**Hand-over note after the hotel group visit**

The group runs business hotels with one person on the desk at night. They want an indoor delivery robot that carries one order at a time from the desk to a guest's door, rides the lift alone and comes back by itself.

- **Volume and price:** 3,000 a year, a middle-priced product.
- **Order:** up to 10 kg, in a bag 250 mm wide, 200 deep and 300 high. It stays locked in on the way, against a tug of 100 N. Spilled drinks must be easy to wash out.
- **Hand-over:** guests in wheelchairs must reach the order, so the opening's sill is at least 400 mm up. Nothing may swing out at a guest who stands close. Whatever moves under power there gives way below 40 N.
- **Size:** at most 600 x 600 mm in plan and 1,100 mm high. It shares lifts with people, so it must turn round inside an 800 mm circle. At most 65 kg, for moving it by van.
- **Floors:** carpet and tile, ramps of 10 degrees, door sills of 8 mm, lift gaps of 20 mm. At least 1.2 m/s on the level. It must notice people and stairs.
- **Running:** 8 hours on a charge at an average of 55 W, and full again within 5 hours.
- **Dock:** our existing wall dock, for 25.2 V lithium-ion packs, gives 7 A. Its two sprung contacts stand 150 and 185 mm above the floor and reach 25 mm out of its face.
- **Emergency stop:** a 22 mm panel control on the front that cuts everything that moves.
- **Our side:** we cut and bend sheet, turn small parts and assemble. We have no welding bay. Plastics are moulded outside, in tools with at most two side slides.

# The design

**What the ramp and the lift ask**

I allow 55 kg for the robot, so it weighs 65 kg loaded. On a 10 degree ramp it needs 65 x 9.81 x sin 10° = 111 N. The lift sets the layout: the robot must turn inside 800 mm. The ramp's foot and the sills set the running gear, and the guest at the door sets the compartment.

**Turning on the spot**

Two driven wheels stand in the middle of the length, and the robot steers by their difference in speed. The plan is a rounded rectangle of 490 x 530 mm with a bumper 6 mm proud, and its farthest point is 291 mm from the centre. It turns in a 582 mm circle. Driven wheels at the rear, 195 mm behind the middle, would need fewer castors, but the front corners would then sweep about 940 mm.

**Keeping the middle wheels on the floor**

Six castors carry the ends, and the wheels between them can lose the floor. With the front castor on a 10 degree ramp and the rear one on the level, the floor under the wheels lies 173 x sin 10° x 217/390 = 17 mm low. Rigid wheels would hang there and the robot would stop. So each wheel sits on a milled aluminium slider that runs on two upright 10 mm rods, with 22 mm of drop and 14 mm of rise.

Four springs of 1.03 N/mm, compressed by 44 mm, press with 45 N each. With the wheels' own weight, about 265 N presses the two tyres down. The ramp asks for a friction of 111/265 = 0.42. Stiffer springs would grip better but take load off the castors, which keep the robot from rocking.

Each wheel is a bought hub motor, 165 mm across, with 6 N m rated and 12 N m peak. The ramp takes 111 N x 82.5 mm / 2 = 4.6 N m. The motor turns on its own sealed ball bearings. Flats on its axle lie in the slider's slot above a 10 mm steel cap, which holds the 12 N m peak: four M6 screws at 4 N m press with about 13 kN, and flats 9 mm wide stay seated up to 13 kN x 9 mm / 6 = 19.5 N m. At 174 rpm the robot does 1.5 m/s.

**A door that never leaves the body**

A hinged door would sweep about 290 mm into the corridor. A leaf that slides up needs its own 387 mm above its top edge at 870 mm, which makes 1,257 mm. One that slides down would pass through the sensor slot into the base. I use a curved leaf of 200 mm radius that swings 100 degrees about an upright spindle and goes round inside the shell. A steel arm carries it at the top on two 6802 bearings, and an acetal track guides its foot.

A worm gear motor drives the leaf 4 to 1 through a brass pinion and an acetal sector. The motor's current limit allows 5 N m at the door, which is 25 N at the edge. The worm cannot be driven backwards, so a hand that forces the door would load the teeth. 100 N at the edge is 20 N m, or 278 N on a tooth at 72 mm. That is 278/(7 x 0.47) = 84 MPa in acetal that yields at about 65. So the pinion is gripped in a slip clutch. Disc springs press with 260 N, and 2 faces x 0.25 x 260 N x 11.2 mm gives about 1.5 N m, or 30 N at the leaf's edge. Two head spacers then stop the arm at its ends while the teeth are still in mesh. A sprung solenoid bolt rated at 150 N locks the shut leaf.

**Seeing people, walls and stairs**

A lidar stands in a slot between base and body, 256 to 285 mm up, where it sees legs and luggage. On top of the robot it would look over both. Four pillars and one cable neck cross the slot and hide about 37 degrees of the circle. The neck is 85 mm off the middle, so the view straight back to the dock stays open.

A depth camera under the cap looks 25 degrees down. By estimate it sees the floor from 0.85 m ahead. Braking at rated torque, 145 N on 65 kg, takes 0.5 m from full speed on the level if the tyres grip. Down a 10 degree ramp only 145 - 111 = 34 N are left, which takes about 2.1 m, so a lower speed for ramps has to be worked out. An ultrasonic pair, four cliff sensors and a two-part switch bumper are the last line at creeping speed.

**Frame and skins**

Without welding, the frame is a stack of laser-cut plates on turned spacers and sawn aluminium posts, all screwed. The floor plate is 6 mm steel, and the lidar and waist decks are 3 mm steel. Shelf, roof and head plates are 3 mm aluminium, which keeps the upper part light. The 10 kg order puts 100 N on the shelf over a 260 mm span. That is 6.5 N m, or 22 MPa in a strip 200 mm wide.

At 3,000 a year moulds pay for the visible parts, mostly in ABS. The body is 625 mm tall and parts into a front and a rear shell, 70 mm behind the middle, with a 10 mm lap. Doorway and grille come from one slide, the rear windows from another. The loose drip tray is vacuum formed and lifts out for washing.

**Power and cables**

A 25.2 V, 20 Ah pack lies low between the wheels: 504 Wh / 55 W = 9.2 hours. Two nickel-plated brass strips, 100 mm long, meet the dock's contacts and forgive sideways error. They lie about 18 mm behind the bumper's nose, within the contacts' 25 mm reach. With 1.7 A going to the electronics, charging takes 20/(7 - 1.7) = 3.8 hours.

One contact of the stop button drops the drive relay, the servo driver's enable and the fan. The other cuts the door's bridge and the lock, whose bolt then springs out. One cable trunk rises through the neck and behind the liner, clear of the door. Each hub motor's lead has a free loop for the wheel's travel.

**Building and opening it**

The base is built up from the floor plate: castors, suspension, wheels, battery, boards, lidar deck, then bumper, lid and front cover. Waist, shelf and roof follow as sub-assemblies. The door is lowered onto its spindle before the head plate closes over it, and the drive drops in through a window. Shells and cap come next. The rear cover goes on last. Four screws release it and bare the fuses and the battery's plug.

**Check against the brief**

Size is met as drawn: 502 x 542 x 949 mm, turning in 582 mm. Mass is met at 55 kg. The changes below will add to both; 10 kg are free for them. The bag fits: the compartment is 284 mm wide, about 255 deep across the bag's width, and 338 high over the sill. The sill is met at 497 mm. Nothing swings out: met, as the leaf stays inside the body. Washing is to be tested: the tray lifts out, and a drink that runs down the wall gets under it, onto the liner's floor. That has no holes, as screws there would let the drink through to the shelf: the roof's four screws hold the liner down, and pegs under its feet keep it in place on the shelf. With the tray in, the liner holds 0.09 m² x 8 mm = 0.7 l below its front lip. Facing down a ramp it holds far less, and where the rest runs has to be worked out. The dock's heights and reach are met, and so are the limits on welding and slides. Speed is met at 1.5 m/s.

The ramp is met on torque, with 34 N left for rolling drag; drag and grip are to be tested on carpet and tile. So is the crest, where the wheels have to rise 13 mm. The rods' bump sleeves let them rise 14, as with 12 the robot could rock a little over them. Lift gaps are met when crossed square on, where a 60 mm castor sinks 1.7 mm; a slanting crossing is to be tested. Calling the lift isn't shown: a link to its control has to be worked out with the group. The 8 mm sill is to be tested: I estimate 9 mm from rest with a full load. Running time is to be tested: a new pack gives 9.2 hours, but 8.5 with the brakes asked for below, and less as it ages. Under 8 x 59 / 504 = 94% of its capacity it misses the 8 hours, so the wider base must take a larger pack. Charging takes 3.8 hours at the full current, and the larger pack may have 5 x 5.3 = 26 Ah at most to be full within 5 hours; the slower end of the charge is to be tested. The 100 N tug is met by the bolt's rating. The door's 40 N is to be tested: the clutch should slip at 30 N, and at 26 to 35 N as its friction drifts. The stop is met as wired: it cuts wheels, door, the lock's bolt and the fan. On the computers' 12 V, which stays on, bolt and fan would keep their supply, so each hangs on one of the button's contacts. Noticing people and stairs is to be tested. Cost is not costed; parts, moulds and assembly have to be priced at 3,000 a year.

These weak spots remain. All five ask for changes that the model below doesn't have, and it cannot be released without them:
- A sill of 15 mm or more at full speed could topple the robot, so it must slow down for sills. The map must mark them, and the navigation computer, whose software isn't in the model yet, must cross them at 0.4 m/s at most, with (0.4/1.5)² = 7% of the energy. A sill that the map lacks remains a risk; whether the depth camera can find it in time has to be settled before release.
- There is no holding brake, so standing still on a ramp is missed. With the drives cut there it creeps down against its shorted motors. Each wheel needs a hub motor with a built-in spring-applied brake that the release button lifts, and the wider base must make room for it; how much has to be worked out. It must hold 6 N m, as the brief's 65 kg and the order ask for 75 x 9.81 x sin 10° x 82.5 mm / 2 = 5.3 N m, and the two together may draw 4 W on average: 504 Wh / 59 W = 8.5 hours.
- Empty, it should stand a backward push of about 90 N at 900 mm. Sideways the castors stand closer together, so there it counts as missed, and both pushes need a test. The corner castors must move out sideways and the end ones lengthways. The bumper leaves too little room for that, so the base must grow too, within 600 x 600 mm and the 800 mm circle; how far has to be worked out.
- The stop button sits 150 mm up, and a standing person must stoop to it, so easy reach is missed. It must move to the front of the top cap, which may make the robot taller, and a hard slap on it there must not tip the robot. Where its 47 mm of depth fit between screen, camera and light band has to be worked out.
- The finger guard over the doorway leaves a slot that the leaf needs. It is 15 mm high for a leaf of 3 mm, so keeping a child's finger out is missed. It must be made too narrow for one, and a child-sized test finger must show that it is. How to close it at the doorway's corners, where the head plate ends short, has to be worked out.

design.py (build123d, millimetres) builds the pieces and their assembly, and ends with product, the parts list, where each made piece names the folder of its shop programs. Its other words: bodies: what moves as one, the first standing still; joins: how the copies of a body hold; joints: a tree, each at 0 in the pose drawn; after: joints that move first; holds_by: the pair that keeps a setting, or hand, or load; flexible: thin and springy; stops: copies that meet at the end of a range; couples: gears, screws, belts and cables; rolls: how it runs on the floor; springs: their two ends; cables: drawn only; order: each copy with the way it comes from, and how far; show: about six seconds of the product at work; along: threaded on before the wire is fixed; carries: the load of its use; yearly: how many are made in a year; spec: the ratings, loads, sizes and flows of such a product; drives: what moves each axis; tools: tool points with their payload. Part 1 of 4:

FILE: design.py
"""Hotel delivery robot: two sprung hub wheels, six castors, and one compartment behind a door that swings round inside the shell."""

import math
from functools import cache

from build123d import *


# Plans: half width, half length, and the radii of corners, front and sides. An inset is measured in from a plan.
BODY_PLAN = (245, 265, 160, 560, 900)
HEAD_PLAN = (196, 212, 160, 260, 400)

# Skins: rows of inset, height and corner radius, from below.
WALL = 3
SHELL_WALL = 4.2  # thick enough to fill from one gate
SEAM = 0.5
COVE, THIN_COVE = WALL / 2, 1  # the radii of the mouldings' inside corners
GATE_ROOM, GATE_RELIEF = 8, 0.7  # where a gate lies on a face that seats, the other piece leaves its vestige so much room
SHUT_OFF = 3  # the least lean where a mould's halves close on each other
BUMPER_SKIN = [(9, 46, 0), (-7, 73, 12), (-3, 87, 0)]
BUMPER_ROOM = [(12, 46, 0), (-1, 70, 12), (-1.4, 87, 0)]
BASE_SKIN = [(0, 88, 0), (5, 241, 8), (22, 256, 14)]
COLLAR_SKIN = [(35, 285, 10), (20, 299, 6), (19.5, 304, 0)]
SHELL_SKIN = [(20, 304, 0), (31.5, 910, 45), (52, 932, 0)]
BEVEL_SKIN = [(0, 888.5, 0), (3, 897, 12), (24, 932, 0)]
BASE_TOP, COLLAR_Z, SHELL_Z, RIM_Z = BASE_SKIN[-1][1], COLLAR_SKIN[0][1], SHELL_SKIN[0][1], SHELL_SKIN[-1][1]
RIM_INSET = SHELL_SKIN[-1][0]
CROWN_Y, CROWN_R = -112, 150  # ahead of here the rim curves down to the front

# Heights of the undersides of the plates
FLOOR_Z, FLOOR_T = 70, 6
PLATE_T, THIN_T = 3, 2
DECK_Z, WAIST_Z, SHELF_Z, ROOF_Z, HEAD_Z = 227, 297, 475, 838, 879
FLOOR_TOP = FLOOR_Z + FLOOR_T
DECK_TOP, WAIST_TOP, SHELF_TOP, ROOF_TOP, HEAD_TOP = (z + PLATE_T for z in (DECK_Z, WAIST_Z, SHELF_Z, ROOF_Z, HEAD_Z))

CLEAR = {2: 2.4, 3: 3.4, 4: 4.5, 6: 6.6, 10: 10.5}  # clearance holes, ISO 273
PITCH = {2: 0.4, 3: 0.5, 4: 0.7, 6: 1, 10: 1.5}
TAPPING_D, TAPPING_PILOT = 2.9, 2.3
CLINCH_HOLE = 5.4  # for an M4 clinch nut
DRAFT = 1
UP, DOWN = (Align.CENTER, Align.CENTER, Align.MIN), (Align.CENTER, Align.CENTER, Align.MAX)


def two(x, y):
    return [(-x, y), (x, y)]


def four(x, y):
    return two(x, -y) + two(x, y)


def slope(degrees):
    return math.tan(math.radians(degrees))


# Base
STOP_Z, STOP_WELL_D = 150, 55
EYE_Z, EYE_X, EYE_D, EYE_WELL = 210, 17, 20, (60, 26)
WELL_FLARE = 40  # both openings widen outward at this angle
DOCK_WINDOW, DOCK_Z = (108, 90), 150
COVER_SCREWS, COVER_WELL_D, COVER_POST_H = two(146, -192) + two(205, -25), 11, 20
# The rear cover is the way to fuses and battery plug: it is screwed on from behind, and its ends slide onto two pillars
REAR_SCREWS, SPOT_FACE_D, SPOT_FACE_SINK = four(62, 38), 9, 0.8
COVER_RESTS, SADDLE_RIB, SADDLE_GAP, SADDLE_H = two(205, 25), (16, 1.8), 8.6, 9
BASE_LID, LID_SCREWS = (376, 362, 21), four(120, 100)  # the cover is parted round this lid and at the sides, and opens under the body
PILLARS, PILLAR_D = four(172, 160), 24
LIDAR_AT, LIDAR_HOLE_D = (0, -30), 62
NECK_AT, NECK_D = (-85, 140), 44  # off the middle, so that the lidar sees the dock astern
BUMPER_MOUNTS, MOUNT_BOSS_D, MOUNT_SEAT, BUMPER_GAP = two(85, -226) + two(214, -106), 16, 2.5, 4
MOUNT_D, MOUNT_H = 10, 15  # about 3 N/mm each in shear
MOUNT_HOLE = 5  # wide, for the scatter of the bumper's shrinkage
COLLAR_SCREWS = four(110, 185) + two(185, 0)

# Body
GRILLE_Z, GRILLE_D, GRILLE_PITCH, GRILLE_COUNT = 364, 3, (12.5, 6), (24, 4)
VENT, VENT_PITCH, VENT_COUNT, VENT_Z = (4, 56), 9, 9, 345
SERVICE_WINDOW, SERVICE_Z = (104, 28), 862
SIDE_SCREW_Z = 318
SPLIT_Y, LAP, LAP_TOP = 70, 10, 885  # the body is parted here, the rear shell lapping over the front shell
SILL_Z, SILL_R, SILL_FALL = 497, 48, 2
CHEEK_X, CHEEK_Y, CHEEK_SPLAY, CHEEK_LEAN, CHEEK_BACK = 143, -140, 17, 1.6, -104
FRAME_T, FRAME_FLANGE, FRAME_FLANGE_T = 3.5, 12, 3
LEDGE_Z, LEDGE_W = RIM_Z - 2 * WALL, 10
REAR_GATE = (0, BODY_PLAN[1] - RIM_INSET - LEDGE_W / 2, RIM_Z - WALL)  # on the rear shell's ledge
CAP_SCREWS, LUG_W, POST_H, CAP_BOSS_D, CAP_SINK = two(178, -45) + two(60, 193), 22, 40, 14, 2.5
CAP_FLOAT = 1  # the side pair's seats and holes are so much longer than wide

# Door
DOOR_Y, DOOR_R, DOOR_DRAFT = -12, 200, 0.6
DOOR_Z, DOOR_TOP, DOOR_SHOULDER, DOOR_GAP = 483, 870, 12, 2
DOOR_HALF, DOOR_SWING = 53, 100
DOOR_FLANGE_R, DOOR_SCREW_R, DOOR_SCREW_ANGLES = 164, 173, (-36, -12, 12, 36)

# Head
BAND_Z, BAND_H, BAND_FLANGE, BAND_T = 876, 12, 13, 2.5
BAND_SCREWS = [(0, -180), *two(100, -148)]
LED_RIB_INSET, LED_RIB_T, LED_RIB_Z, LED_RIB_LEAN = 9.5, 1.6, BAND_Z + 0.5, 0.15  # carries the strip, its lamps toward the diffuser
CAP_EDGE, TOP_INSET, TOP_Z, TOP_FALL, BEZEL_T = 50.5, 30, 942, 1.5, 2
TOP_COVE, BROW_COVE = 2, 4  # at the foot of the raised top, and under the brow
SCREEN, SCREEN_Y = (172, 108), -54  # 8 inch, 16 : 10
SCREEN_MODULE, SCREEN_ROOM = (184, 120, 6), 1.2
TOP_PLANE = Plane.XY.offset(TOP_Z).rotated((TOP_FALL, 0, 0))


def corner_centre(plan):
    """The centre of a corner's arc, which touches both the front's and the side's."""
    half_w, half_l, corner_r, front_r, side_r = plan
    side, front = Vector(half_w - side_r, 0), Vector(0, half_l - front_r)
    a, b, way = side_r - corner_r, front_r - corner_r, front - side
    along = (a * a - b * b + way.length**2) / (2 * way.length)
    return side + way.normalized() * along + way.normalized().rotate(Axis.Z, 90) * math.sqrt(a * a - along * along)


def arcs(plan):
    """A plan's eight tangent arcs, anticlockwise from the right side: centre, radius, start angle and span."""
    half_w, half_l, corner_r, front_r, side_r = plan
    c = corner_centre(plan)
    s, f = math.degrees(math.asin(c.Y / (side_r - corner_r))), math.degrees(math.asin(c.X / (front_r - corner_r)))
    half = [((half_w - side_r, 0), side_r, -s, 2 * s), ((c.X, c.Y), corner_r, s, 90 - s - f), ((0, half_l - front_r), front_r, 90 - f, 2 * f), ((-c.X, c.Y), corner_r, 90 + f, 90 - s - f)]
    return half + [((-x, -y), r, start + 180, span) for (x, y), r, start, span in half]


def outline(plan, inset):
    with BuildSketch() as face:
        with BuildLine():
            for centre, r, start, span in arcs(plan):
                CenterArc(centre, r - inset, start, span)
        make_face()
    return face.sketch


def hull(plan, rows):
    """The solid inside a skin that runs round a plan, flat above and below."""
    faces = []
    for (x, y), r, start, span in arcs(plan):
        way = Vector(1, 0, 0).rotate(Axis.Z, start)
        upright = Plane((x, y, 0), x_dir=way, z_dir=way.cross(Vector(0, 0, 1)))
        points = [(r - inset, z) for inset, z, _ in rows]
        line = Wire.make_polygon([(0, rows[0][1]), *points, (0, rows[-1][1])])
        section = Face(line)
        for point, (_, _, radius) in zip(points, rows):
            if radius:
                section = section.fillet_2d(radius, [section.vertices().sort_by_distance(point)[0]])
        skin = [e for e in section.edges() if e.bounding_box().min.X > 1e-3]
        faces += [Face.revolve(upright * e, span, Axis((x, y, 0), (0, 0, 1))) for e in skin]
    rims = Shell(faces).edges().group_by(Axis.Z)
    solid = Solid(Shell(faces + [Face(Wire(rims[0])), Face(Wire(rims[-1]))]))
    return solid if solid.volume > 0 else Solid(solid.wrapped.Reversed())


def inset_at(rows, z):
    """A skin's inset at a height, corners left sharp."""
    (a, za, _), (b, zb, _) = next((pair for pair in zip(rows, rows[1:]) if z <= pair[1][1]), rows[-2:])
    return a + (b - a) * (z - za) / (zb - za)


def within(rows, wall, low, high):
    """The rows of the face that lies a wall inside a skin, from one height to another."""
    lines = [((b - a) / (zb - za), a, za) for (a, za, _), (b, zb, _) in zip(rows, rows[1:])]
    lines = [(k, a - k * z + wall * math.hypot(1, k)) for k, a, z in lines]
    heights = [low, *((c1 - c0) / (k0 - k1) for (k0, c0), (k1, c1) in zip(lines, lines[1:])), high]
    return [(k * z + c, z, max(row[2] - wall, 0)) for (k, c), z, row in zip(lines + lines[-1:], heights, rows)]


def peg(d, h, down=False, mode=Mode.ADD, draft=DRAFT):
    """A drafted boss or cored hole, d across at its root."""
    Cone(d / 2, d / 2 - h * slope(draft), h, rotation=(180 * down, 0, 0), align=UP, mode=mode)


def holes(d, places, z=0, depth=40):
    with Locations(*[(x, y, z) for x, y in places]):
        Cylinder(d / 2, depth, mode=Mode.SUBTRACT)


def roots(piece, *heights):
    """The inside corners where walls stand on a piece's level faces at these heights."""
    level = lambda edge: any(all(abs((edge @ t).Z - z) < 0.01 for t in (0, 0.5, 1)) for z in heights)
    return piece.part.edges().filter_by(level).filter_by(lambda edge: edge.is_interior)


def front(y, z=0):
    """A plane that faces the front, with x to the right and y up."""
    return Plane((0, y, z), x_dir=(1, 0, 0), z_dir=(0, -1, 0))


def rear(y, z=0):
    return Plane((0, y, z), x_dir=(-1, 0, 0), z_dir=(0, 1, 0))


def round_door(r, angle):
    """A place at an angle round the door's axis, from the front toward +x."""
    return r * math.sin(math.radians(angle)), DOOR_Y - r * math.cos(math.radians(angle))


def door_r(z):
    return DOOR_R - (z - DOOR_Z) * slope(DOOR_DRAFT)


def door_drum(grow, low, high):
    return Solid.make_cone(door_r(low) + grow, door_r(high) + grow, high - low, Plane((0, DOOR_Y, low)))


def slab(x0, x1, y0, y1, z0, z1):
    return Solid.make_box(x1 - x0, y1 - y0, z1 - z0, Plane((x0, y0, z0)))


@cache
def doorway(grow=0):
    """The opening in the front: a sill that falls outward, and cheeks that splay and lean apart."""
    height, reach, behind = 480, 170, 90
    sill = Plane((0, CHEEK_Y, SILL_Z - grow)).rotated((SILL_FALL, 0, 0))
    half = CHEEK_X + (grow + height * slope(CHEEK_LEAN)) / math.cos(math.radians(CHEEK_SPLAY))
    wide, narrow = half + reach * slope(CHEEK_SPLAY), half - behind * slope(CHEEK_SPLAY)
    with BuildPart() as room:
        with BuildSketch(sill.offset(height + grow)):
            Polygon((-wide, -reach), (wide, -reach), (narrow, behind), (-narrow, behind), align=None)
        extrude(amount=-height - grow, taper=CHEEK_LEAN)
        fillet(room.faces().sort_by(Axis.Z)[0].edges().sort_by(Axis.Y)[1:3], SILL_R + grow)
    return room.part & slab(-300, 300, -290, CHEEK_BACK, 0, 945)


@cache
def base_room(gap=0):
    return hull(BODY_PLAN, within(BASE_SKIN, WALL + gap, BASE_SKIN[0][1] - 1, BASE_TOP - WALL - gap))


@cache
def shell_room(gap=0):
    return hull(BODY_PLAN, within(SHELL_SKIN, SHELL_WALL + gap, SHELL_Z - 1, RIM_Z + 1))


@cache
def crown(lower=0):
    """All that lies under the top of the rim, or so much lower."""
    with BuildPart() as under:
        with BuildSketch(Plane.YZ) as side:
            with Locations((CROWN_Y - CROWN_R + lower, 0)):
                Rectangle(600, RIM_Z - lower, align=(Align.MIN, Align.MIN))
            fillet(side.vertices().group_by(Axis.Y)[-1].sort_by(Axis.X)[0], CROWN_R - lower)
        extrude(amount=300, both=True)
    return under.part


def make_bumper():
    low, seat, lug_r = BUMPER_SKIN[0][1], FLOOR_Z - MOUNT_H, MOUNT_BOSS_D / 2 + 2.5
    with BuildPart() as bumper:
        add(hull(BODY_PLAN, BUMPER_SKIN))
        add(hull(BODY_PLAN, BUMPER_ROOM), mode=Mode.SUBTRACT)
        with BuildSketch(Plane.XY.offset(low)):  # lugs for the rubber mounts
            for x, y in BUMPER_MOUNTS:
                out = Vector(x, y) - Vector(math.copysign(corner_centre(BODY_PLAN).X, x), -corner_centre(BODY_PLAN).Y)
                with Locations(Location((x, y), math.degrees(math.atan2(out.Y, out.X)))):
                    Circle(lug_r)
                    Polygon((0, -lug_r), (40, -24), (40, 24), (0, lug_r), align=None)
        lugs = extrude(amount=WALL, mode=Mode.PRIVATE)
        add(lugs & hull(BODY_PLAN, within(BUMPER_SKIN, 1, low, BUMPER_SKIN[-1][1])))
        with Locations(*[(x, y, low) for x, y in BUMPER_MOUNTS]):
            peg(MOUNT_BOSS_D, seat - low)
            peg(MOUNT_BOSS_D - 5.5, seat - low - MOUNT_SEAT, mode=Mode.SUBTRACT)
        holes(MOUNT_HOLE, BUMPER_MOUNTS, seat)
        split(bisect_by=front(-BUMPER_GAP / 2))
    return bumper.part


def base_openings():
    """What the slides form in the front and rear cover."""
    with BuildPart() as openings:
        for z, (w, h) in ((STOP_Z, (STOP_WELL_D, STOP_WELL_D)), (EYE_Z, EYE_WELL)):
            inner = inset_at(BASE_SKIN, z) + WALL - BODY_PLAN[1]
            with BuildSketch(front(inner + 6, z)):
                SlotOverall(w, h) if w > h else Circle(w / 2)
            extrude(amount=14)
            with BuildSketch(front(inner - 8, z)):
                more = 16 * slope(WELL_FLARE)
                SlotOverall(w + more, h + more) if w > h else Circle((w + more) / 2)
            extrude(amount=-9, taper=WELL_FLARE)
        with BuildSketch(rear(BODY_PLAN[1] - 20, DOCK_Z)):
            RectangleRounded(*DOCK_WINDOW, 10)
        extrude(amount=30)
    return openings.part


def screw_wells(places, seat):
    """Sunk bosses in the top of the base, down to a seat."""
    with Locations(*[(x, y, BASE_TOP - WALL) for x, y in places]):
        peg(COVER_WELL_D + 5, BASE_TOP - WALL - seat, down=True)
    with Locations(*[(x, y, BASE_TOP) for x, y in places]):
        peg(COVER_WELL_D, BASE_TOP - WALL - seat, down=True, mode=Mode.SUBTRACT)
    holes(CLEAR[4], places, seat)


def cover_half(seam):
    with BuildPart() as cover:
        add(hull(BODY_PLAN, BASE_SKIN))
        add(base_room(), mode=Mode.SUBTRACT)
        screw_wells(COVER_SCREWS, DECK_TOP + COVER_POST_H)
        with BuildSketch(Plane.XY.offset(BASE_TOP)):
            RectangleRounded(*BASE_LID)
        extrude(amount=-WALL, mode=Mode.SUBTRACT)
        add(base_openings(), mode=Mode.SUBTRACT)
        split(bisect_by=seam)
    return cover.part


def make_front_cover():
    return cover_half(front(-SEAM / 2))


def rear_screw_seats():
    """The spot faces of the rear cover's screws, facing out."""
    (_, centre_y), r, _, _ = arcs(BODY_PLAN)[2]
    skin_y = lambda x, z: centre_y + math.sqrt((r - inset_at(BASE_SKIN, z)) ** 2 - x**2)
    return [Pos(x, 0) * rear(skin_y(x, DOCK_Z + up) - SPOT_FACE_SINK, DOCK_Z + up).location for x, up in REAR_SCREWS]


def make_rear_cover():
    length, t = SADDLE_RIB
    with BuildPart() as cover:
        add(cover_half(rear(SEAM / 2)))
        with Locations(*rear_screw_seats()):
            Cylinder(SPOT_FACE_D / 2, WALL, align=UP, mode=Mode.SUBTRACT)
            Cylinder(CLEAR[4] / 2, 2 * WALL, mode=Mode.SUBTRACT)
        for ribs, depth in (([(0, 0)], BASE_TOP - WALL - DECK_TOP - COVER_POST_H), (two((SADDLE_GAP + t) / 2, 0), SADDLE_H)):  # one rib lies on each pillar, and two straddle it
            with BuildSketch(Plane.XY.offset(BASE_TOP - WALL)):
                with Locations(*COVER_RESTS):
                    with Locations(*ribs):
                        SlotOverall(length, t, rotation=90)
            extrude(amount=-depth, taper=DRAFT)
    return cover.part


def make_base_lid():
    under, (w, length, r) = BASE_TOP - WALL, BASE_LID
    with BuildPart() as lid:
        with BuildSketch(Plane.XY.offset(under)):
            RectangleRounded(w - 2 * SEAM, length - 2 * SEAM, r - SEAM)
        extrude(amount=WALL, taper=DRAFT)
        screw_wells(LID_SCREWS, DECK_TOP)
        with Locations(*[(x, y, BASE_TOP) for x, y in PILLARS]):
            peg(PILLAR_D, COLLAR_Z - BASE_TOP - SEAM)
        with Locations(*[(x, y, under) for x, y in PILLARS]):
            peg(PILLAR_D - 5, COLLAR_Z - under, mode=Mode.SUBTRACT)
        for z, less, mode in ((BASE_TOP, 0, Mode.ADD), (under, 5, Mode.SUBTRACT)):  # the cable neck
            with BuildSketch(Plane((*NECK_AT, z))):
                Circle((NECK_D - less) / 2)
            extrude(amount=COLLAR_Z - SEAM - z, taper=DRAFT, mode=mode)
        holes(LIDAR_HOLE_D, [LIDAR_AT], BASE_TOP)
        fillet(roots(lid, under, BASE_TOP), COVE)
        fillet(roots(lid, DECK_TOP + WALL), THIN_COVE)
    return lid.part


def gate_relief():
    with BuildPart() as relief:  # in the collar's seat, under the front shell's gate
        with BuildSketch(Plane((0, SHELL_SKIN[0][0] + SHELL_WALL + SEAM / 2 - BODY_PLAN[1], SHELL_Z))):
            Rectangle(GATE_ROOM, GATE_ROOM, align=(Align.CENTER, Align.MAX))
        extrude(amount=-GATE_RELIEF, taper=10)
    return relief.part


def make_collar():
    floor, lip_inset = COLLAR_Z + WALL, SHELL_SKIN[0][0] + SHELL_WALL + SEAM
    with BuildPart() as collar:
        add(hull(BODY_PLAN, COLLAR_SKIN))
        add(hull(BODY_PLAN, [(lip_inset, SHELL_Z, 0), (lip_inset + 0.3, SHELL_Z + 5, 0)]))  # the lip that locates the shell
        add(collar_room(), mode=Mode.SUBTRACT)
        with Locations(*[(x, y, floor) for x, y in COLLAR_SCREWS]):
            peg(8, WAIST_Z - floor)
        with Locations(*[(x, y, WAIST_Z) for x, y in COLLAR_SCREWS]):
            peg(TAPPING_PILOT, WAIST_Z - floor, down=True, mode=Mode.SUBTRACT, draft=0.6)
        holes(SPACER_D + 1, PILLARS, COLLAR_Z, 2 * WALL)
        holes(NECK_D - 6, [NECK_AT], COLLAR_Z, 2 * WALL)
        add(gate_relief(), mode=Mode.SUBTRACT)
    return collar.part


@cache
def collar_room():
    lip_inset = SHELL_SKIN[0][0] + SHELL_WALL + SEAM + 1.8
    low, knee, _ = within(COLLAR_SKIN, WALL, COLLAR_Z + WALL, SHELL_Z)
    knee_z = low[1] + (knee[1] - low[1]) * (low[0] - lip_inset - 0.2) / (low[0] - knee[0])
    return hull(BODY_PLAN, [low, (lip_inset + 0.2, knee_z, 3), (lip_inset, SHELL_Z + 6, 0)])


def side_screw_plane(side):
    """On the shell's outside, where the side runs into the rear corner, facing out."""
    (x, y), r, start, _ = arcs(BODY_PLAN)[1]
    way = Vector(1, 0, 0).rotate(Axis.Z, start + 4)
    at = Vector(x, y, SIDE_SCREW_Z) + way * (r - inset_at(SHELL_SKIN, SIDE_SCREW_Z))
    way = Vector(side * way.X, way.Y)
    return Plane((side * at.X, at.Y, at.Z), x_dir=way.rotate(Axis.Z, 90), z_dir=way)


def cap_holes(d):
    """The close pair at the rear is round and locates the cap; the far pair at the sides is slotted, for the scatter of the shrinkage."""
    with BuildSketch() as pattern:
        with Locations(*CAP_SCREWS[:2]):
            SlotOverall(d + CAP_FLOAT, d)
        with Locations(*CAP_SCREWS[2:]):
            Circle(d / 2)
    return pattern.sketch


@cache
def shell_wall():
    """Front and rear shell in one, before they are parted and pierced."""
    with BuildPart() as shell:
        add(hull(BODY_PLAN, SHELL_SKIN))
        add(crown(WALL), mode=Mode.INTERSECT)
        add(shell_room() - slab(-300, 300, CHEEK_BACK + 4, 300, LEDGE_Z, 1000), mode=Mode.SUBTRACT)
        with BuildSketch(Plane.XY.offset(LEDGE_Z)):  # the top is open but for a ledge and four lugs
            add(outline(BODY_PLAN, RIM_INSET + LEDGE_W))
            for x, y in CAP_SCREWS:
                SlotCenterPoint((x, y + 40) if y > 0 else (x + math.copysign(40, x), y), (x, y), LUG_W, mode=Mode.SUBTRACT)
        extrude(amount=WALL, mode=Mode.SUBTRACT)
        with Locations(*[(x, y, LEDGE_Z) for x, y in CAP_SCREWS]):
            peg(CAP_BOSS_D + 5, LEDGE_Z - HEAD_TOP - POST_H, down=True)
        for d, depth in ((CAP_BOSS_D + SEAM, CAP_SINK), (CLEAR[4] + 0.3, 3 * WALL)):
            with BuildSketch(Plane.XY.offset(LEDGE_Z + WALL)):
                add(cap_holes(d))
            extrude(amount=-depth, taper=DRAFT, mode=Mode.SUBTRACT)
    return shell.part


def lap_outline(play=0):
    """The lap behind the seam, from side to side and grown by the play; a tab of it reaches the side screw."""
    with BuildPart() as tongue:
        with BuildSketch(Plane.YZ):
            end, tab_end, tab_top = SPLIT_Y + LAP + play, side_screw_plane(1).origin.Y + LAP + play, SIDE_SCREW_Z + LAP + play
            Polygon((SPLIT_Y - 1, SHELL_Z - 1), (tab_end, SHELL_Z - 1), (tab_end - 1, tab_top), (end, tab_top + LAP), (end - 5, LAP_TOP + play), (SPLIT_Y - 1, LAP_TOP + LAP + play), align=None)
        extrude(amount=300, both=True)
    return tongue.part


def lap(play=0):
    """The lap takes the inner half of the wall."""
    return lap_outline(play) & shell_room(-SHELL_WALL / 2 - play / 4)


def front_shell_moulding():
    (px, pz), (nx, nz) = GRILLE_PITCH, GRILLE_COUNT
    with BuildPart() as shell:
        add(shell_wall())
        add(slab(-300, 300, SPLIT_Y, 300, 0, 1000) - lap(), mode=Mode.SUBTRACT)
        add(doorway(), mode=Mode.SUBTRACT)
        with BuildSketch(front(-190, GRILLE_Z)):
            with Locations(*[((i - (nx - 1 + j % 2) / 2) * px, (j - (nz - 1) / 2) * pz) for j in range(nz) for i in range(nx + j % 2)]):
                Circle(GRILLE_D / 2)
        extrude(amount=70, mode=Mode.SUBTRACT)
    return shell.part


def rear_shell_moulding():
    with BuildPart() as shell:
        add(shell_wall())
        add(slab(-300, 300, SPLIT_Y + SEAM, 300, 0, 1000), mode=Mode.INTERSECT)
        add(lap(SEAM), mode=Mode.SUBTRACT)
        with BuildSketch(rear(210)):  # vent and service window
            with Locations((0, VENT_Z)):
                with GridLocations(VENT_PITCH, 0, VENT_COUNT, 1):
                    SlotOverall(VENT[1], VENT[0], rotation=90)
            with Locations((0, SERVICE_Z)):
                RectangleRounded(*SERVICE_WINDOW, 8)
        extrude(amount=70, mode=Mode.SUBTRACT)
    return shell.part


def side_drilled(moulding):
    with BuildPart() as shell:
        add(moulding)
        with Locations(side_screw_plane(-1), side_screw_plane(1)):
            Cylinder(CLEAR[4] / 2, 3 * SHELL_WALL, mode=Mode.SUBTRACT)
    return shell.part


def make_front_shell():
    return side_drilled(front_shell_moulding())


def make_rear_shell():
    return side_drilled(rear_shell_moulding())


def door_sweep():
    """What the frame leaves free for the door, with draft in its roof."""
    top = BAND_Z - SEAM
    with BuildPart() as sweep:
        with BuildSketch(Plane.XZ.offset(-DOOR_Y)):
            Polygon((0, SHELF_Z), (door_r(SHELF_Z) + DOOR_GAP, SHELF_Z), (door_r(top) + DOOR_GAP, top), (0, top + DOOR_R * slope(2 * DRAFT)), align=None)
        revolve(axis=Axis((0, DOOR_Y, 0), (0, 0, 1)))
    return sweep.part


def frame_top():
    """All that lies under the door frame's top: a seam below the cap, and leaning where the crown runs level behind the brow."""
    lean = Plane((0, CHEEK_BACK, RIM_Z - WALL - SEAM)).rotated((SHUT_OFF, 0, 0))
    return crown(WALL + SEAM).split(lean, keep=Keep.BOTTOM)


def make_door_frame():
    with BuildPart() as frame:
        with BuildSketch(front(CHEEK_BACK, SILL_Z - FRAME_FLANGE - 3)) as flange:  # bonded inside the shell
            Trapezoid(2 * (CHEEK_X + 2 * FRAME_FLANGE + 8), 480, 90 + CHEEK_LEAN / 2, align=(Align.CENTER, Align.MIN))
            fillet(flange.vertices().group_by(Axis.Y)[0], SILL_R + FRAME_FLANGE)
        extrude(amount=170)
        add(shell_room(FRAME_FLANGE_T), mode=Mode.SUBTRACT)
        add(doorway(FRAME_T))
        walls = shell_room(FRAME_FLANGE_T).shell(), doorway(FRAME_T)  # the flange's back meets sill and cheeks
        fillet(frame.edges().filter_by(lambda edge: edge.center().Z < RIM_Z and all(wall.distance_to(edge @ 0.5) < 0.01 for wall in walls)), COVE)
        add(shell_room(), mode=Mode.INTERSECT)
        add(frame_top(), mode=Mode.INTERSECT)
        add(doorway(), mode=Mode.SUBTRACT)
        add(door_sweep(), mode=Mode.SUBTRACT)
    return frame.part


def make_door_leaf():
    flange_z = DOOR_TOP - WALL
    with BuildPart() as leaf:
        with BuildSketch(Plane.XZ.rotated((0, 0, -90 - DOOR_HALF))) as section:
            Polygon((DOOR_R - WALL, DOOR_Z), (DOOR_R, DOOR_Z), (door_r(DOOR_TOP), DOOR_TOP), (DOOR_FLANGE_R, DOOR_TOP), (DOOR_FLANGE_R, flange_z), (door_r(flange_z) - WALL, flange_z), align=None)
            for z, r in ((DOOR_TOP, DOOR_SHOULDER), (flange_z, DOOR_SHOULDER - WALL)):
                fillet(section.vertices().filter_by_position(Axis.Y, z - 0.1, z + 0.1).sort_by(Axis.X)[-1], r)
        revolve(axis=Axis.Z, revolution_arc=2 * DOOR_HALF)
        holes(CLEAR[4], moved(LEAF_SCREWS, (0, -DOOR_Y)), DOOR_TOP, 8)
    return leaf.part


def led_rib_face(out):
    """The solid inside the face of the light band's rib that carries the strip, or so far outside it."""
    return hull(HEAD_PLAN, [(LED_RIB_INSET + LED_RIB_LEAN - out, LED_RIB_Z, 0), (LED_RIB_INSET - out, BAND_Z + BAND_H - BAND_T, 0)])


def make_light_band():
    top, rib_back = BAND_Z + BAND_H, LED_RIB_INSET + LED_RIB_T
    with BuildPart() as band:
        add(hull(HEAD_PLAN, [(-0.5, BAND_Z, 0), (0, top, 0)]))
        add(hull(HEAD_PLAN, [(BAND_T - 0.5, BAND_Z, 0), (BAND_T, top - BAND_T, 0)]), mode=Mode.SUBTRACT)
        add(led_rib_face(0) - hull(HEAD_PLAN, [(rib_back - LED_RIB_LEAN, LED_RIB_Z, 0), (rib_back, top - BAND_T, 0)]))
        with BuildSketch(Plane.XY.offset(top)):
            add(outline(HEAD_PLAN, BAND_FLANGE))
            for x, y in BAND_SCREWS:
                SlotCenterPoint((x * 1.1, y * 1.1), (x, y), 14, mode=Mode.SUBTRACT)
        extrude(amount=-BAND_T, mode=Mode.SUBTRACT)
        with Locations(*[(x, y, top - BAND_T) for x, y in BAND_SCREWS]):
            peg(9, top - BAND_T - HEAD_TOP, down=True)
        with Locations(*[(x, y, top) for x, y in BAND_SCREWS]):
            peg(CLEAR[4] + 0.2, top - HEAD_TOP, down=True, mode=Mode.SUBTRACT)
        fillet(roots(band, top - BAND_T), THIN_COVE)
        add(doorway(-SEAM), mode=Mode.INTERSECT)
    return band.part


def plateau(wall):
    """The raised top of the cap with the cove at its foot, or with a wall the room under it."""
    rows = [(TOP_INSET + wall - 2, RIM_Z - WALL - 1, 0), (TOP_INSET + wall + 1, TOP_Z + 10, 0)]
    foot = inset_at(rows, RIM_Z)
    coved = [(foot - TOP_COVE, rows[0][1], 0), (foot - TOP_COVE, RIM_Z, 0), (foot, RIM_Z, TOP_COVE), rows[1]]
    with BuildPart() as top:
        add(hull(HEAD_PLAN, rows if wall else coved))
        split(bisect_by=TOP_PLANE.offset(-wall), keep=Keep.BOTTOM)
        if wall:
            fillet(top.faces().filter_by(GeomType.PLANE).sort_by(Axis.Z)[-1].edges(), COVE)
    return top.part


def bevel(wall=0):
    """The cap's brow, or with a wall the room under it."""
    with BuildPart() as brow:
        add(hull(HEAD_PLAN, within(BEVEL_SKIN, wall, BEVEL_SKIN[0][1], RIM_Z - wall)))
        if wall:
            fillet(brow.edges().group_by(Axis.Z)[-1], BROW_COVE)
    return brow.part


def make_top_cap():
    seat = RIM_Z - WALL
    with BuildPart() as cap:
        add(hull(BODY_PLAN, SHELL_SKIN))
        add(crown(), mode=Mode.INTERSECT)
        add(crown(WALL), mode=Mode.SUBTRACT)
        with BuildSketch(Plane.XY.offset(seat)):  # a land in place of a feather edge
            with Locations((0, CROWN_Y)):
                Rectangle(600, 400, align=(Align.CENTER, Align.MIN))
            add(outline(BODY_PLAN, CAP_EDGE), mode=Mode.SUBTRACT)
        extrude(amount=WALL, mode=Mode.SUBTRACT)
        add(doorway(-SEAM), mode=Mode.SUBTRACT)
        add(bevel() & doorway(-SEAM))
        add(plateau(0) & slab(-300, 300, -300, 300, seat, 1000))
        add(bevel(WALL) & doorway(-SEAM), mode=Mode.SUBTRACT)
        add(plateau(WALL), mode=Mode.SUBTRACT)
        with Locations(*[(x, y, seat) for x, y in CAP_SCREWS]):  # sunk bosses in the brim, which pilot the shells' lugs
            peg(CAP_BOSS_D, CAP_SINK, down=True)
        with Locations(*[(x, y, RIM_Z) for x, y in CAP_SCREWS]):
            peg(CAP_BOSS_D - 5, CAP_SINK, down=True, mode=Mode.SUBTRACT)
        with BuildSketch(Plane.XY.offset(RIM_Z)):
            add(cap_holes(CLEAR[4]))
        extrude(amount=-2 * WALL, mode=Mode.SUBTRACT)
        with Locations(REAR_GATE):
            peg(GATE_ROOM + GATE_RELIEF, GATE_RELIEF, mode=Mode.SUBTRACT, draft=45)
        with BuildSketch(TOP_PLANE):
            with Locations((0, SCREEN_Y)):
                RectangleRounded(SCREEN_MODULE[0] + 3, SCREEN_MODULE[1] + 3, 3)
        extrude(amount=WALL + 1, dir=(0, 0, -1), mode=Mode.SUBTRACT)
    return cap.part


def make_screen_bezel():
    with BuildPart() as bezel:
        with BuildSketch():
            add(outline(HEAD_PLAN, TOP_INSET + 1))
            with Locations((0, SCREEN_Y)):
                RectangleRounded(SCREEN[0] + 2 * SCREEN_ROOM, SCREEN[1] + 2 * SCREEN_ROOM, SCREEN_ROOM, mode=Mode.SUBTRACT)
        extrude(amount=BEZEL_T)
    return bezel.part


# Wheels and suspension
WHEEL_D, WHEEL_W, WHEEL_X = 165, 45, 190
AXLE_Z, AXLE_D, AXLE_FLATS, AXLE_END = WHEEL_D / 2, 15, 12, 124
ROD_X, ROD_Y, ROD_D = 142, 45, 9.98  # 10 f7
ROD_HOLE, ROD_EDGE = 8, 0.2  # H7, drilled and reamed in a jig to the slider's pitch; the rods' screws are tightened to 4 N m
TOMMY_D, TOMMY_Z = 4, 120  # a pin through here holds the rod while it is screwed on
DROP, RISE = 22, 14  # at the foot of a 12 degree ramp the wheels hang 20 lower; on the crest of a 10 degree ramp they rise 13
RODS, ROD_L = four(ROD_X, ROD_Y), DECK_Z - FLOOR_TOP
BUSH_BORE, BUSH_D, BUSH_L, BUSH_FLANGE_D, BUSH_FLANGE_T = 10.03, 12, 12, 18, 1  # sold oversize; these sizes in an H7 seat
REBOUND_T, STOP_D, SLEEVE_BORE = 2, 18, 9.7
SLIDER_T, SLIDER_H, LEG_W, CLAMP_GAP, CAP_HOLES = 32, 68, 46, 0.3, four(8, 15)
AXLE_SLOT, CAP_T, CAP_THREAD = (AXLE_D + 0.1, AXLE_FLATS - CLAMP_GAP), 10, 13  # the cap's screws are tightened to 4 N m
SLIDER_Z = FLOOR_TOP + REBOUND_T + DROP + BUSH_FLANGE_T
SLIDER_TOP, LEG_H = SLIDER_Z + SLIDER_H, SLIDER_Z - AXLE_Z + AXLE_FLATS / 2 - CLAMP_GAP
ROD_GROOVE, ROD_GROOVE_TOP, CIRCLIP_T = (9.6, 1.1), DECK_Z - 1.5, 1  # to DIN 471
SPRING_SEAT = (10.5, 30, 2.5)  # ISO 7093; under its circlip it keeps the spring on the rod, and off the deck
SPRING_TOP = ROD_GROOVE_TOP - CIRCLIP_T - SPRING_SEAT[2]
SLEEVE_L = SPRING_TOP - SLIDER_TOP - BUSH_FLANGE_T - RISE
# 1.03 N/mm, 45 N as fitted: the castors keep 244 N, which holds them down to 42 N m; braking at rated torque asks as much, a 12 degree ramp 31
SPRING_D, SPRING_WIRE, SPRING_COILS, SPRING_FREE, SPRING_L = 25, 2, 13, 97, SPRING_TOP - SLIDER_TOP
CLIP_POSTS, CLIP_D, CLIP_T, CLIP_REACH = two(112.5, 80), 7, 1.2, 11.5
HUB_LEAD_BOW, HUB_LEAD_CLIMB = (84, 25, 112), 30  # a motor's lead bows toward the battery, with slack for the whole drop
HUB_LEAD_WINDOW, HUB_LEAD_WINDOW_X = (44, 40), AXLE_END - 14
CASTOR_END_Y = 195
CASTORS = [(0, -CASTOR_END_Y), *four(140, 150), (0, CASTOR_END_Y)]
CASTOR_D, CASTOR_W, CASTOR_TYRE, CASTOR_TRAIL, CASTOR_COLLAR, CASTOR_STEM = 60, 54, 18, 22, 3, 15

# Frame
FLOOR_INSET, DECK_INSET, WAIST_INSET, SHELF_INSET = 8, 12, 29, 32
SPACER_D, TAP_DEPTH, BASE_SPACERS = 14, 18, four(188, 128)
SPIGOT_D, SPIGOT_L, SPIGOT_EDGE, SPIGOT_HOLE = 7.98, 2.5, 0.3, 8.2  # rods, spacers and spindle stand in the plates on a spigot at each end
POST_W, POST_BORE = 20, 5
POST_SLOT = [(3, 10), (3, 8.2), (5.5, 8.2), (5.5, 7), (3, 4.5)]  # half a T-slot of the 20 series
BAY_POSTS, POSTS = four(130, 110), two(164, -45) + two(55, 178)
HEAD_SPACER_AT = (-113, 101)  # the other two are the door's stops
TRUNK_AT, GROMMET_HOLE, GROMMET_BORE, LEAD_HOLE, LEAD_BORE = (0, 178), 30, 24, 20, 15  # the leads pass with their plugs on
ROOF_R, ROOF_TAIL_W, SERVICE_Y, SERVICE_W = 189, 150, 226, 124
SPEAKER_Y, SPEAKER_X, SPEAKER_CUT, SPEAKER_HOLES = -222, 50, 48, four(21, 21)
FAN_Y, FAN_W, FAN_T, FAN_BORE, FAN_HOLES = 226, 60, 15, 57, four(25, 25)
SIDE_POST_L = 10
SIDE_SEAT = SHELL_WALL + 0.1
COVER_STOPS = four(230, 20)  # behind the covers' lower corners, against a kick

# Battery and panels of the base
BATTERY, BATTERY_PLAY, TRAY_Z, PAD = (150, 180, 110), 0.5, 46, (60, 120, 10)
BATTERY_TOP = TRAY_Z + THIN_T + BATTERY[2]
PAD_CORNER, PAD_FITTED, CLAMP_W, FOOT_Y = 5, 7, 110, 118
CLAMP_TOP = BATTERY_TOP + PAD_FITTED + THIN_T
TRAY_SCREWS, CLAMP_SCREWS = four(60, 108), four(40, 108)
DRIVER, DRIVER_HOLES = (97, 130, 31), four(40, 71)
PANEL_W, PANEL_HOLES, BRACKET_LEG, BRACKET_FOOT, BRACKET_BAR = 140, REAR_SCREWS, 20, 28, 12
FRONT_PANEL_Y, REAR_PANEL_Y, DOCK_T = -222, 249, 2.5
DOCK_SCREWS, DOCK_BOSS_D = two(PANEL_HOLES[1][0], 0), 8.5
BRACKET_SCREWS = two(62, FRONT_PANEL_Y + 19) + two(62, REAR_PANEL_Y - 19)
STOP_HOLE, STOP_FLOOR = 22.3, 2  # 22 mm control hole, IEC 60947-5-1; the well's floor and the bracket make the 5 mm that the button clamps
STOP_HEAD_D, STOP_HEAD_H, STOP_STEM_R, STOP_TRAVEL, STOP_RISE, STOP_COLLAR_D, STOP_COLLAR_H = 40, 19, 9.02, 5, 39, 29.5, 11
STOP_THREAD, STOP_THREAD_L, STOP_NUT_D, STOP_NUT_H, STOP_BLOCK, STOP_DEEP = 22, 13, 29, 6, (10, 38), 47
EYE_FACE, EYE_L, INSERT_GATE = 30, 14, (0, 34)
STRIP, STRIP_HEIGHTS, STUD_X, ROCKER_HOLE, ROCKER_Z = (100, 10, 2), (0, 35), 35, 23, -28
SWITCH_HOLES, SWITCH_T, ROLLER_X, SWITCH_REACH = two(4.75, 0), 6.4, 6.3, 17
BUMPER_PAD, BUMPER_PAD_CORNER = (20, 10, 10), 2  # a switch opens after 2.2 mm; the foam takes the rest of the way to the floor plate
CLIFFS, CLIFF, CLIFF_EARS, CLIFF_HOLES = four(135, 215), (30, 13, 12), (47, 7, 1.5), two(20, 0)  # they look down through the floor plate, outside the castors

# Door drive and compartment
MODULE, PINION_TEETH, WHEEL_TEETH, SECTOR_TEETH = 1, 36, 144, range(-43, 3)
PINION_BACKLASH, WHEEL_BACKLASH = 0.05, 0.15
PINION_AT = (0, DOOR_Y + MODULE * (PINION_TEETH + WHEEL_TEETH) / 2)
PINION_Z, PINION_W, PINION_BORE, MOTOR_SHAFT_D = 866.5, 8, 16, 8
# The pinion is gripped between the two facings of a slip clutch on the motor's shaft, so that a forced door gives way. Heights are from the pinion's underside
CLUTCH_D, CLUTCH_FLANGE_T, CLUTCH_EDGE, CLUTCH_PLAY = 28, 2, 0.5, 0.3
FACING_BORE, FACING_T = 16.8, 1  # the bore clears the radius under the flange
CLUTCH_BOSS_D, CLUTCH_TOP, CLUTCH_BORE, CLUTCH_BORE_L, SET_SCREW_Z = 16, 16.5, MOTOR_SHAFT_D + 0.02, 13, 13.5  # the shaft stops on the bore's end
CLUTCH_PILOT, CLUTCH_PILOT_L = 7.8, CLUTCH_BORE_L + 1
JOURNAL_D, JOURNAL_FLATS, JOURNAL_FLATS_L, JOURNAL_END = PINION_BORE - 0.05, 13, 2.5, -FACING_T - THIN_T
CLUTCH_STEM_D, CLUTCH_PITCH, CLUTCH_THREAD_L, CLUTCH_END = 12, 1, 16, -22  # M12 x 1
DISC_D, DISC_BORE, DISC_T, DISC_FREE, DISC_COUNT = 25, 12.2, 0.7, 1.6, 3  # DIN 2093 C, stacked alternately
DISC_SQUEEZE = 0.5  # of the whole stack, for 260 N; the discs are drawn free, into plate and shim
CLUTCH_SHIM, CLUTCH_NUT_FLATS, CLUTCH_NUT_H = (12.06, 18, 1), 18, 6  # DIN 988, ISO 4035
CLUTCH_SHIM_TOP = JOURNAL_END - DISC_COUNT * DISC_FREE + DISC_SQUEEZE
MOTOR_HOLES = [(x, y) for x in (-35, 13) for y in (-15, 15)]
MOTOR_PLATE_AT, MOTOR_PLATE_W, MOTOR_WINDOW, MOTOR_PLATE_HOLES = (-10, PINION_AT[1]), 72, (62, 42), four(25, 29)
BEARING_BORE, BEARING_D, BEARING_W, SLEEVE_D = 15, 24, 5, 17.6  # 6802
BEARING_SEAT, SPINDLE_D = 23.99, 14.99  # K7 and g6
SPINDLE_L, SPINDLE_COLLAR_D, SPINDLE_COLLAR_H, CLIP_GROOVE = HEAD_Z - ROOF_TOP, 18, 4, (14.3, 1.1)  # groove to DIN 471
HUB_Z, HUB_L, HUB_D, HUB_BORE, HUB_FLANGE_D, HUB_FLANGE_T = ROOF_TOP + SPINDLE_COLLAR_H, 27, 32, 22, 56, 6
HUB_SCREWS = [(22, 0), (0, 22), (-22, 0), (0, -22)]
ARM_Z, ARM_HALF, ARM_R, ARM_LEG = DOOR_TOP - WALL - PLATE_T, 40, 182, 22
SECTOR_W, SECTOR_WEB = 7, 3
END_SWITCH, END_SWITCH_R, END_SWITCH_IN, END_SWITCH_HOLES = (18, 30, 10), 112, 4.5, two(5, 6)
BUFFER_R, BUFFER_OUT, BUFFER_D = 136, 3.5, 15
DOOR_STOP_R, DOOR_OVERRUN = 154, 2  # pushed by hand so far past either end, the arm has bent its buffer aside and meets a head spacer, with the teeth still in mesh
DOOR_STOP_OUT = DOOR_OVERRUN + math.degrees(math.asin(SPACER_D / 2 / DOOR_STOP_R))
LOCK, LOCK_FOOT, LOCK_HOLES, LOCK_BOLT, LOCK_OUT, LOCK_STROKE = (18, 28, 17), (32, 28, 1), four(12.5, 9), 8, 10, 7
LOCK_FACE_R, LOCK_PLAY, LOCK_LEAD = 187, 2, (62, 138)
LOCK_PLACE = Location((0, DOOR_Y, ROOF_TOP), DOOR_HALF) * Pos(LOCK_PLAY + LOCK_BOLT / 2, LOCK[1] / 2 - LOCK_FACE_R)  # the bolt stands before the shut leaf's edge
VALANCE_R, VALANCE_HALF, VALANCE_FOOT, VALANCE_SCREWS = 188.5, 48, 14, [round_door(180, angle) for angle in (-40, 0, 40)]
TRACK_FROM, TRACK_TO, TRACK_H, TRACK_WALL, TRACK_PLAY = -56, 156, 11, 2.2, 1.2  # spindle and track stand within 0.95 of each other
TRACK_SCREWS = [round_door(210, angle) for angle in (-45, 0, 45, 115, 145)]
TRACK_GATES = [round_door(DOOR_R - WALL / 2, TRACK_FROM + share * (TRACK_TO - TRACK_FROM)) for share in (0.2, 0.8)]
VALANCE_GATE = round_door(VALANCE_R - VALANCE_FOOT / 2, 4)
LINER_X, LINER_BACK, LINER_FRONT_R, LINER_CORNER, LINER_MOUTH, LINER_T, LINER_DRAFT = 142, 145, 189, 75, -130, 3, 0.6
LINER_FLOOR, LINER_LIP, LINER_GATE = SHELF_TOP + 7.5, 496, (0, -15)
LINER_FEET, LINER_EARS = two(100, -90) + two(90, 90), two(153, 20) + two(40, 156)
LINER_FOOT_D, LINER_PEG_D, LINER_PEG_CORE, LINER_PEG_HOLE = 9, 6, 3, 6.6  # hollow pegs stand in the shelf, so that the liner's floor has no holes
DRIP_T, DRIP_H = 2.5, 10

# Electronics. A board's plugs are given from its middle.
BOARD_T, BOARD_POST, BASE_POST, BOARD_EDGE, BOARD_CORNER = 1.6, 10, 20, 4, 3
POWER_AT, POWER_SIZE, MAIN_FUSE_AT, FUSE_PEG_D = (0, 170), (160, 90), (40, -30), 2.4
POWER_PLUGS = {"battery": (62, -30), "drive": (-42, -30), "dock": (35, 36), "main": (0, 34), "computer": (-20, 34), "head": (-44, 34), "motion": (-72, 14), "logic": (-72, -14), "stop": (-62, 33), "pack": (-66, -30), "fan": (-54, -20)}
MOTION_AT, MOTION_SIZE = (0, -152), (150, 58)
MOTION_PLUGS = {"supply": (-40, 6), "driver": (18, 20), "computer": (38, 6), "eyes": (-24, -20), "front bumper": (52, -12), "rear bumper": (52, 12),
                **{f"cliff {k}": at for k, at in enumerate(four(67, 9), 1)}}
DOOR_BOARD_AT, DOOR_BOARD_SIZE = (102, -2), (70, 100)
DOOR_PLUGS = {"supply": (8, 42), "motor": (-24, 30), "buttons": (26, 28), "open": (26, 14), "shut": (10, -42), "band": (24, -30), "screen": (-24, -30), "lock": (-10, -42)}
COMPUTER_AT, COMPUTER, COMPUTER_HOLES = (0, -10), (160, 130, 55), four(88, 45)
TABLET_AT, TABLET_SIZE = (-20, -62), (120, 80)
LIDAR_W, LIDAR_FOOT_H, LIDAR_H, LIDAR_HOLES = 56, 21, 51, four(21, 21)
CAMERA, CAMERA_HOLES, CAMERA_TILT, CAMERA_PLUG_D = (60, 17, 11), two(22.5, 0), 25, 12  # over the light band it sees the floor from 0.85 m ahead of the bumper
CAMERA_BACK = Location((0, -172, 922), (90 + CAMERA_TILT, 0, 0))
CAMERA_FEET, CAMERA_BRACKET_W = two(18, -138), 58

SOCKET, SOCKET_Z = (16, 12, 3), 16
DRIVER_SOCKETS, COMPUTER_SOCKETS = {"drive": -24, "logic": 0}, {"power": -64, "CAN": -44, "lidar": -24, "Ethernet": 35}
DRIVER_LEAD_Y = 35
BUTTON_X, BUTTON_HOLE, PORT_HOLE = 32, 16.2, 16.2
ANTENNA, ANTENNAS = (50, 14, 0.5), [(-95, 75), (0, 120), (95, 75)]
LED_H, LED_T = 8, 1.5


def moved(places, at):
    return [(x + at[0], y + at[1]) for x, y in places]


def board_holes(size):
    return four(size[0] / 2 - BOARD_EDGE, size[1] / 2 - BOARD_EDGE)


def switch_places():
    """Each bumper half has a switch in its middle and in both corners, rollers outward: the rear half's three, then the front half's."""
    sides = arcs(BODY_PLAN)
    middles = [(Vector(x, y, FLOOR_TOP), r, start + span / 2) for (x, y), r, start, span in sides[1:4] + sides[5:]]
    return [Location(at + Vector(r - BUMPER_ROOM[-1][0] - BUMPER_PAD[2] - SWITCH_REACH, ROLLER_X).rotate(Axis.Z, angle), (0, 0, angle - 90)) for at, r, angle in middles]


def end_switch_places():
    """Under the head plate, over the arm's edge when the door is shut and when it is open."""
    angles = (END_SWITCH_IN - ARM_HALF, DOOR_SWING + ARM_HALF - END_SWITCH_IN)
    return [Location((*round_door(END_SWITCH_R, a), HEAD_Z), (0, 0, a)) * Rot(0, 180, 0) for a in angles]


def holes_of(places, pattern):
    return [tuple((place * Pos(x, y)).position)[:2] for place in places for x, y in pattern]


BUFFERS = [round_door(BUFFER_R, a) for a in (-ARM_HALF - BUFFER_OUT, DOOR_SWING + ARM_HALF + BUFFER_OUT)]
HEAD_SPACERS = [round_door(DOOR_STOP_R, DOOR_SWING + ARM_HALF + DOOR_STOP_OUT), HEAD_SPACER_AT, round_door(DOOR_STOP_R, -ARM_HALF - DOOR_STOP_OUT)]
END_LEADS = [round_door(END_SWITCH_R + 30, a) for a in (END_SWITCH_IN + 3 - ARM_HALF, DOOR_SWING + ARM_HALF - END_SWITCH_IN - 3)]
BUTTON_LEAD = (36, 160)
LEADS = END_LEADS + [BUTTON_LEAD, LOCK_LEAD]
HEAD_NUTS = CAP_SCREWS + BAND_SCREWS + moved(MOTOR_PLATE_HOLES, MOTOR_PLATE_AT)
CLIFF_SCREWS = [hole for at in CLIFFS for hole in moved(CLIFF_HOLES, at)]
LEAF_SCREWS = [round_door(DOOR_SCREW_R, a) for a in DOOR_SCREW_ANGLES]


def cut(d, places):
    """Round holes in the sketch at hand; at a thread's own diameter they are tapped."""
    with Locations(*places):
        Circle(d / 2, mode=Mode.SUBTRACT)


def bent(plane, points, t, width):
    """A strip along the points of its middle line, bent to an inside radius of one thickness."""
    with BuildPart() as strip:
        with BuildSketch(plane):
            with BuildLine():
                FilletPolyline(*points, radius=1.5 * t)
            trace(line_width=t)
        extrude(amount=width / 2, both=True)
    return strip.part.clean()


def upstand(face, width, height, t=PLATE_T):
    """Bends a flange up from the plate at hand, between two reliefs. face: its outside, from the plate's underside, x along the bend."""
    out = face.z_dir
    with Locations(Plane(face.origin - out * 2.5 * t, x_dir=out, z_dir=(0, 0, 1))):
        Box(60, width + 2 * t, 2 * t + 1, align=(Align.MIN, Align.CENTER, Align.CENTER), mode=Mode.SUBTRACT)
    strip = bent(Plane(face.origin, x_dir=out, z_dir=out.cross(Vector(0, 0, 1))), [(-4 * t, t / 2), (-t / 2, t / 2), (-t / 2, height)], t, width)
    add(strip.fillet(5, strip.edges().group_by(Axis.Z)[-1].sort_by(SortBy.LENGTH)[:2]))


def pierce(face, d, places):
    with Locations(*[face.location * Pos(x, y) for x, y in places]):
        Cylinder(d / 2, 3 * PLATE_T, mode=Mode.SUBTRACT)


def make_floor_plate():
    with BuildPart() as plate:
        with BuildSketch():
            add(outline(BODY_PLAN, FLOOR_INSET))
            RectangleRounded(BATTERY[0] + 10, BATTERY[1] + 10, 5, mode=Mode.SUBTRACT)
            with Locations(*two(WHEEL_X, 0)):
                RectangleRounded(WHEEL_W + 10, WHEEL_D + 14, 10, mode=Mode.SUBTRACT)
            with Locations(*two(ROD_X + 5, 0)):
                RectangleRounded(SLIDER_T + 18, LEG_W + 8, 4, mode=Mode.SUBTRACT)
            with Locations(*two(HUB_LEAD_WINDOW_X, 0)):  # the motor's lead dips here
                RectangleRounded(*HUB_LEAD_WINDOW, 10, mode=Mode.SUBTRACT)
            with Locations(*CLIFFS):
                RectangleRounded(CLIFF[0] + 1, CLIFF[1] + 2, 1, mode=Mode.SUBTRACT)
            cut(CLEAR[10], CASTORS)
            cut(ROD_HOLE, RODS)
            cut(SPIGOT_HOLE, BASE_SPACERS)
            cut(CLEAR[4], BRACKET_SCREWS)
            cut(4, BUMPER_MOUNTS + [(-x, -y) for x, y in BUMPER_MOUNTS] + TRAY_SCREWS + CLAMP_SCREWS + CLIP_POSTS + COVER_STOPS)
            cut(3, moved(board_holes(POWER_SIZE), POWER_AT) + moved(board_holes(MOTION_SIZE), MOTION_AT) + CLIFF_SCREWS)
            cut(2, holes_of(switch_places(), SWITCH_HOLES))
        extrude(amount=FLOOR_T)
    return plate.part


def make_lidar_deck():
    with BuildPart() as deck:
        with BuildSketch():
            add(outline(BODY_PLAN, DECK_INSET))
            with Locations((0, FRONT_PANEL_Y - 24)):  # room for the sensor insert
                RectangleRounded(PANEL_W + 8, 60, 6, mode=Mode.SUBTRACT)
            cut(GROMMET_HOLE, [NECK_AT])
            cut(ROD_HOLE, RODS)
            cut(SPIGOT_HOLE, BASE_SPACERS + PILLARS)
            cut(CLEAR[3], moved(LIDAR_HOLES, LIDAR_AT))
            cut(CLEAR[4], BRACKET_SCREWS)
            cut(CLINCH_HOLE, COVER_SCREWS + COVER_RESTS + LID_SCREWS)
        extrude(amount=PLATE_T)
    return deck.part


def side_tab(side):
    """The outside of the waist deck's tab for a side screw."""
    return side_screw_plane(side).offset(-SIDE_SEAT - SIDE_POST_L)


def make_waist_deck():
    speakers, fan = two(SPEAKER_X, GRILLE_Z - WAIST_Z), (0, VENT_Z - WAIST_Z)
    with BuildPart() as deck:
        with BuildSketch():
            add(outline(BODY_PLAN, WAIST_INSET))
            cut(GROMMET_HOLE, [NECK_AT])
            cut(SPIGOT_HOLE, PILLARS)
            cut(CLEAR[6], BAY_POSTS)
            cut(CLEAR[3], COLLAR_SCREWS)
            cut(CLINCH_HOLE, moved(COMPUTER_HOLES, COMPUTER_AT))
        extrude(amount=PLATE_T)
        upstand(front(SPEAKER_Y), 2 * SPEAKER_X + 70, speakers[0][1] + 32)
        pierce(front(SPEAKER_Y), SPEAKER_CUT, speakers)
        pierce(front(SPEAKER_Y), 3, [hole for at in speakers for hole in moved(SPEAKER_HOLES, at)])
        upstand(rear(FAN_Y), FAN_W + 14, fan[1] + FAN_W / 2 + 7)
        pierce(rear(FAN_Y), FAN_BORE, [fan])
        pierce(rear(FAN_Y), CLINCH_HOLE, moved(FAN_HOLES, fan))
        for face in map(side_tab, (-1, 1)):
            face = Plane((face.origin.X, face.origin.Y, 0), x_dir=face.x_dir, z_dir=face.z_dir)
            upstand(face, 20, SIDE_SCREW_Z - WAIST_Z + 9)
            pierce(face, CLINCH_HOLE, [(0, SIDE_SCREW_Z - WAIST_Z)])
    return deck.part


def make_shelf_plate():
    with BuildPart() as shelf:
        with BuildSketch():
            add(outline(BODY_PLAN, SHELF_INSET))
            cut(GROMMET_HOLE, [TRUNK_AT])
            cut(CLEAR[6], BAY_POSTS + POSTS)
            cut(CLINCH_HOLE, TRACK_SCREWS)
            cut(LINER_PEG_HOLE, LINER_FEET)
            cut(GATE_ROOM, [LINER_GATE, *TRACK_GATES])
        extrude(amount=PLATE_T)
    return shelf.part


def make_roof_plate():
    height = SERVICE_Z - ROOF_Z
    with BuildPart() as roof:
        with BuildSketch():
            with Locations((0, DOOR_Y)):
                Circle(ROOF_R)
            RectangleRounded(ROOF_TAIL_W, SERVICE_Y - PLATE_T, 4, align=(Align.CENTER, Align.MIN))
            cut(GROMMET_HOLE, [TRUNK_AT])
            cut(SPIGOT_HOLE, HEAD_SPACERS + [(0, DOOR_Y)])
            cut(CLEAR[6], POSTS)
            cut(CLEAR[3], LINER_EARS)
            cut(GATE_ROOM, [VALANCE_GATE])
            cut(3, VALANCE_SCREWS + holes_of([LOCK_PLACE], LOCK_HOLES))
        extrude(amount=PLATE_T)
        upstand(rear(SERVICE_Y), SERVICE_W, HEAD_Z - ROOF_Z - 2)
        pierce(rear(SERVICE_Y), BUTTON_HOLE, two(BUTTON_X, height))
        pierce(rear(SERVICE_Y), PORT_HOLE, [(0, height)])
    return roof.part


def make_head_plate():
    with BuildPart() as plate:
        with BuildSketch() as shape:
            with Locations((0, DOOR_Y)):
                Circle(ROOF_R - 3)
                Rectangle(2 * CHEEK_X - 30, 400, mode=Mode.INTERSECT)
            with Locations((0, CHEEK_BACK + 4)):
                Rectangle(2 * CAP_SCREWS[1][0] + 20, TRUNK_AT[1] + 22 - CHEEK_BACK, align=(Align.CENTER, Align.MIN))
            fillet(shape.vertices().group_by(Axis.Y)[-1], 90)
            fillet(shape.vertices().filter_by_position(Axis.Y, -200, 0), 8)
            cut(GROMMET_HOLE, [TRUNK_AT])
            with Locations(MOTOR_PLATE_AT):  # the motor lifts out with its pinion
                RectangleRounded(*MOTOR_WINDOW, 4, mode=Mode.SUBTRACT)
            cut(LEAD_HOLE, LEADS)
            cut(SPIGOT_HOLE, HEAD_SPACERS + [(0, DOOR_Y)])
            cut(3, CAMERA_FEET)
            cut(CLINCH_HOLE, HEAD_NUTS + BUFFERS)
            cut(3, moved(board_holes(DOOR_BOARD_SIZE), DOOR_BOARD_AT) + moved(board_holes(TABLET_SIZE), TABLET_AT) + holes_of(end_switch_places(), END_SWITCH_HOLES))
        extrude(amount=PLATE_T)
    return plate.part
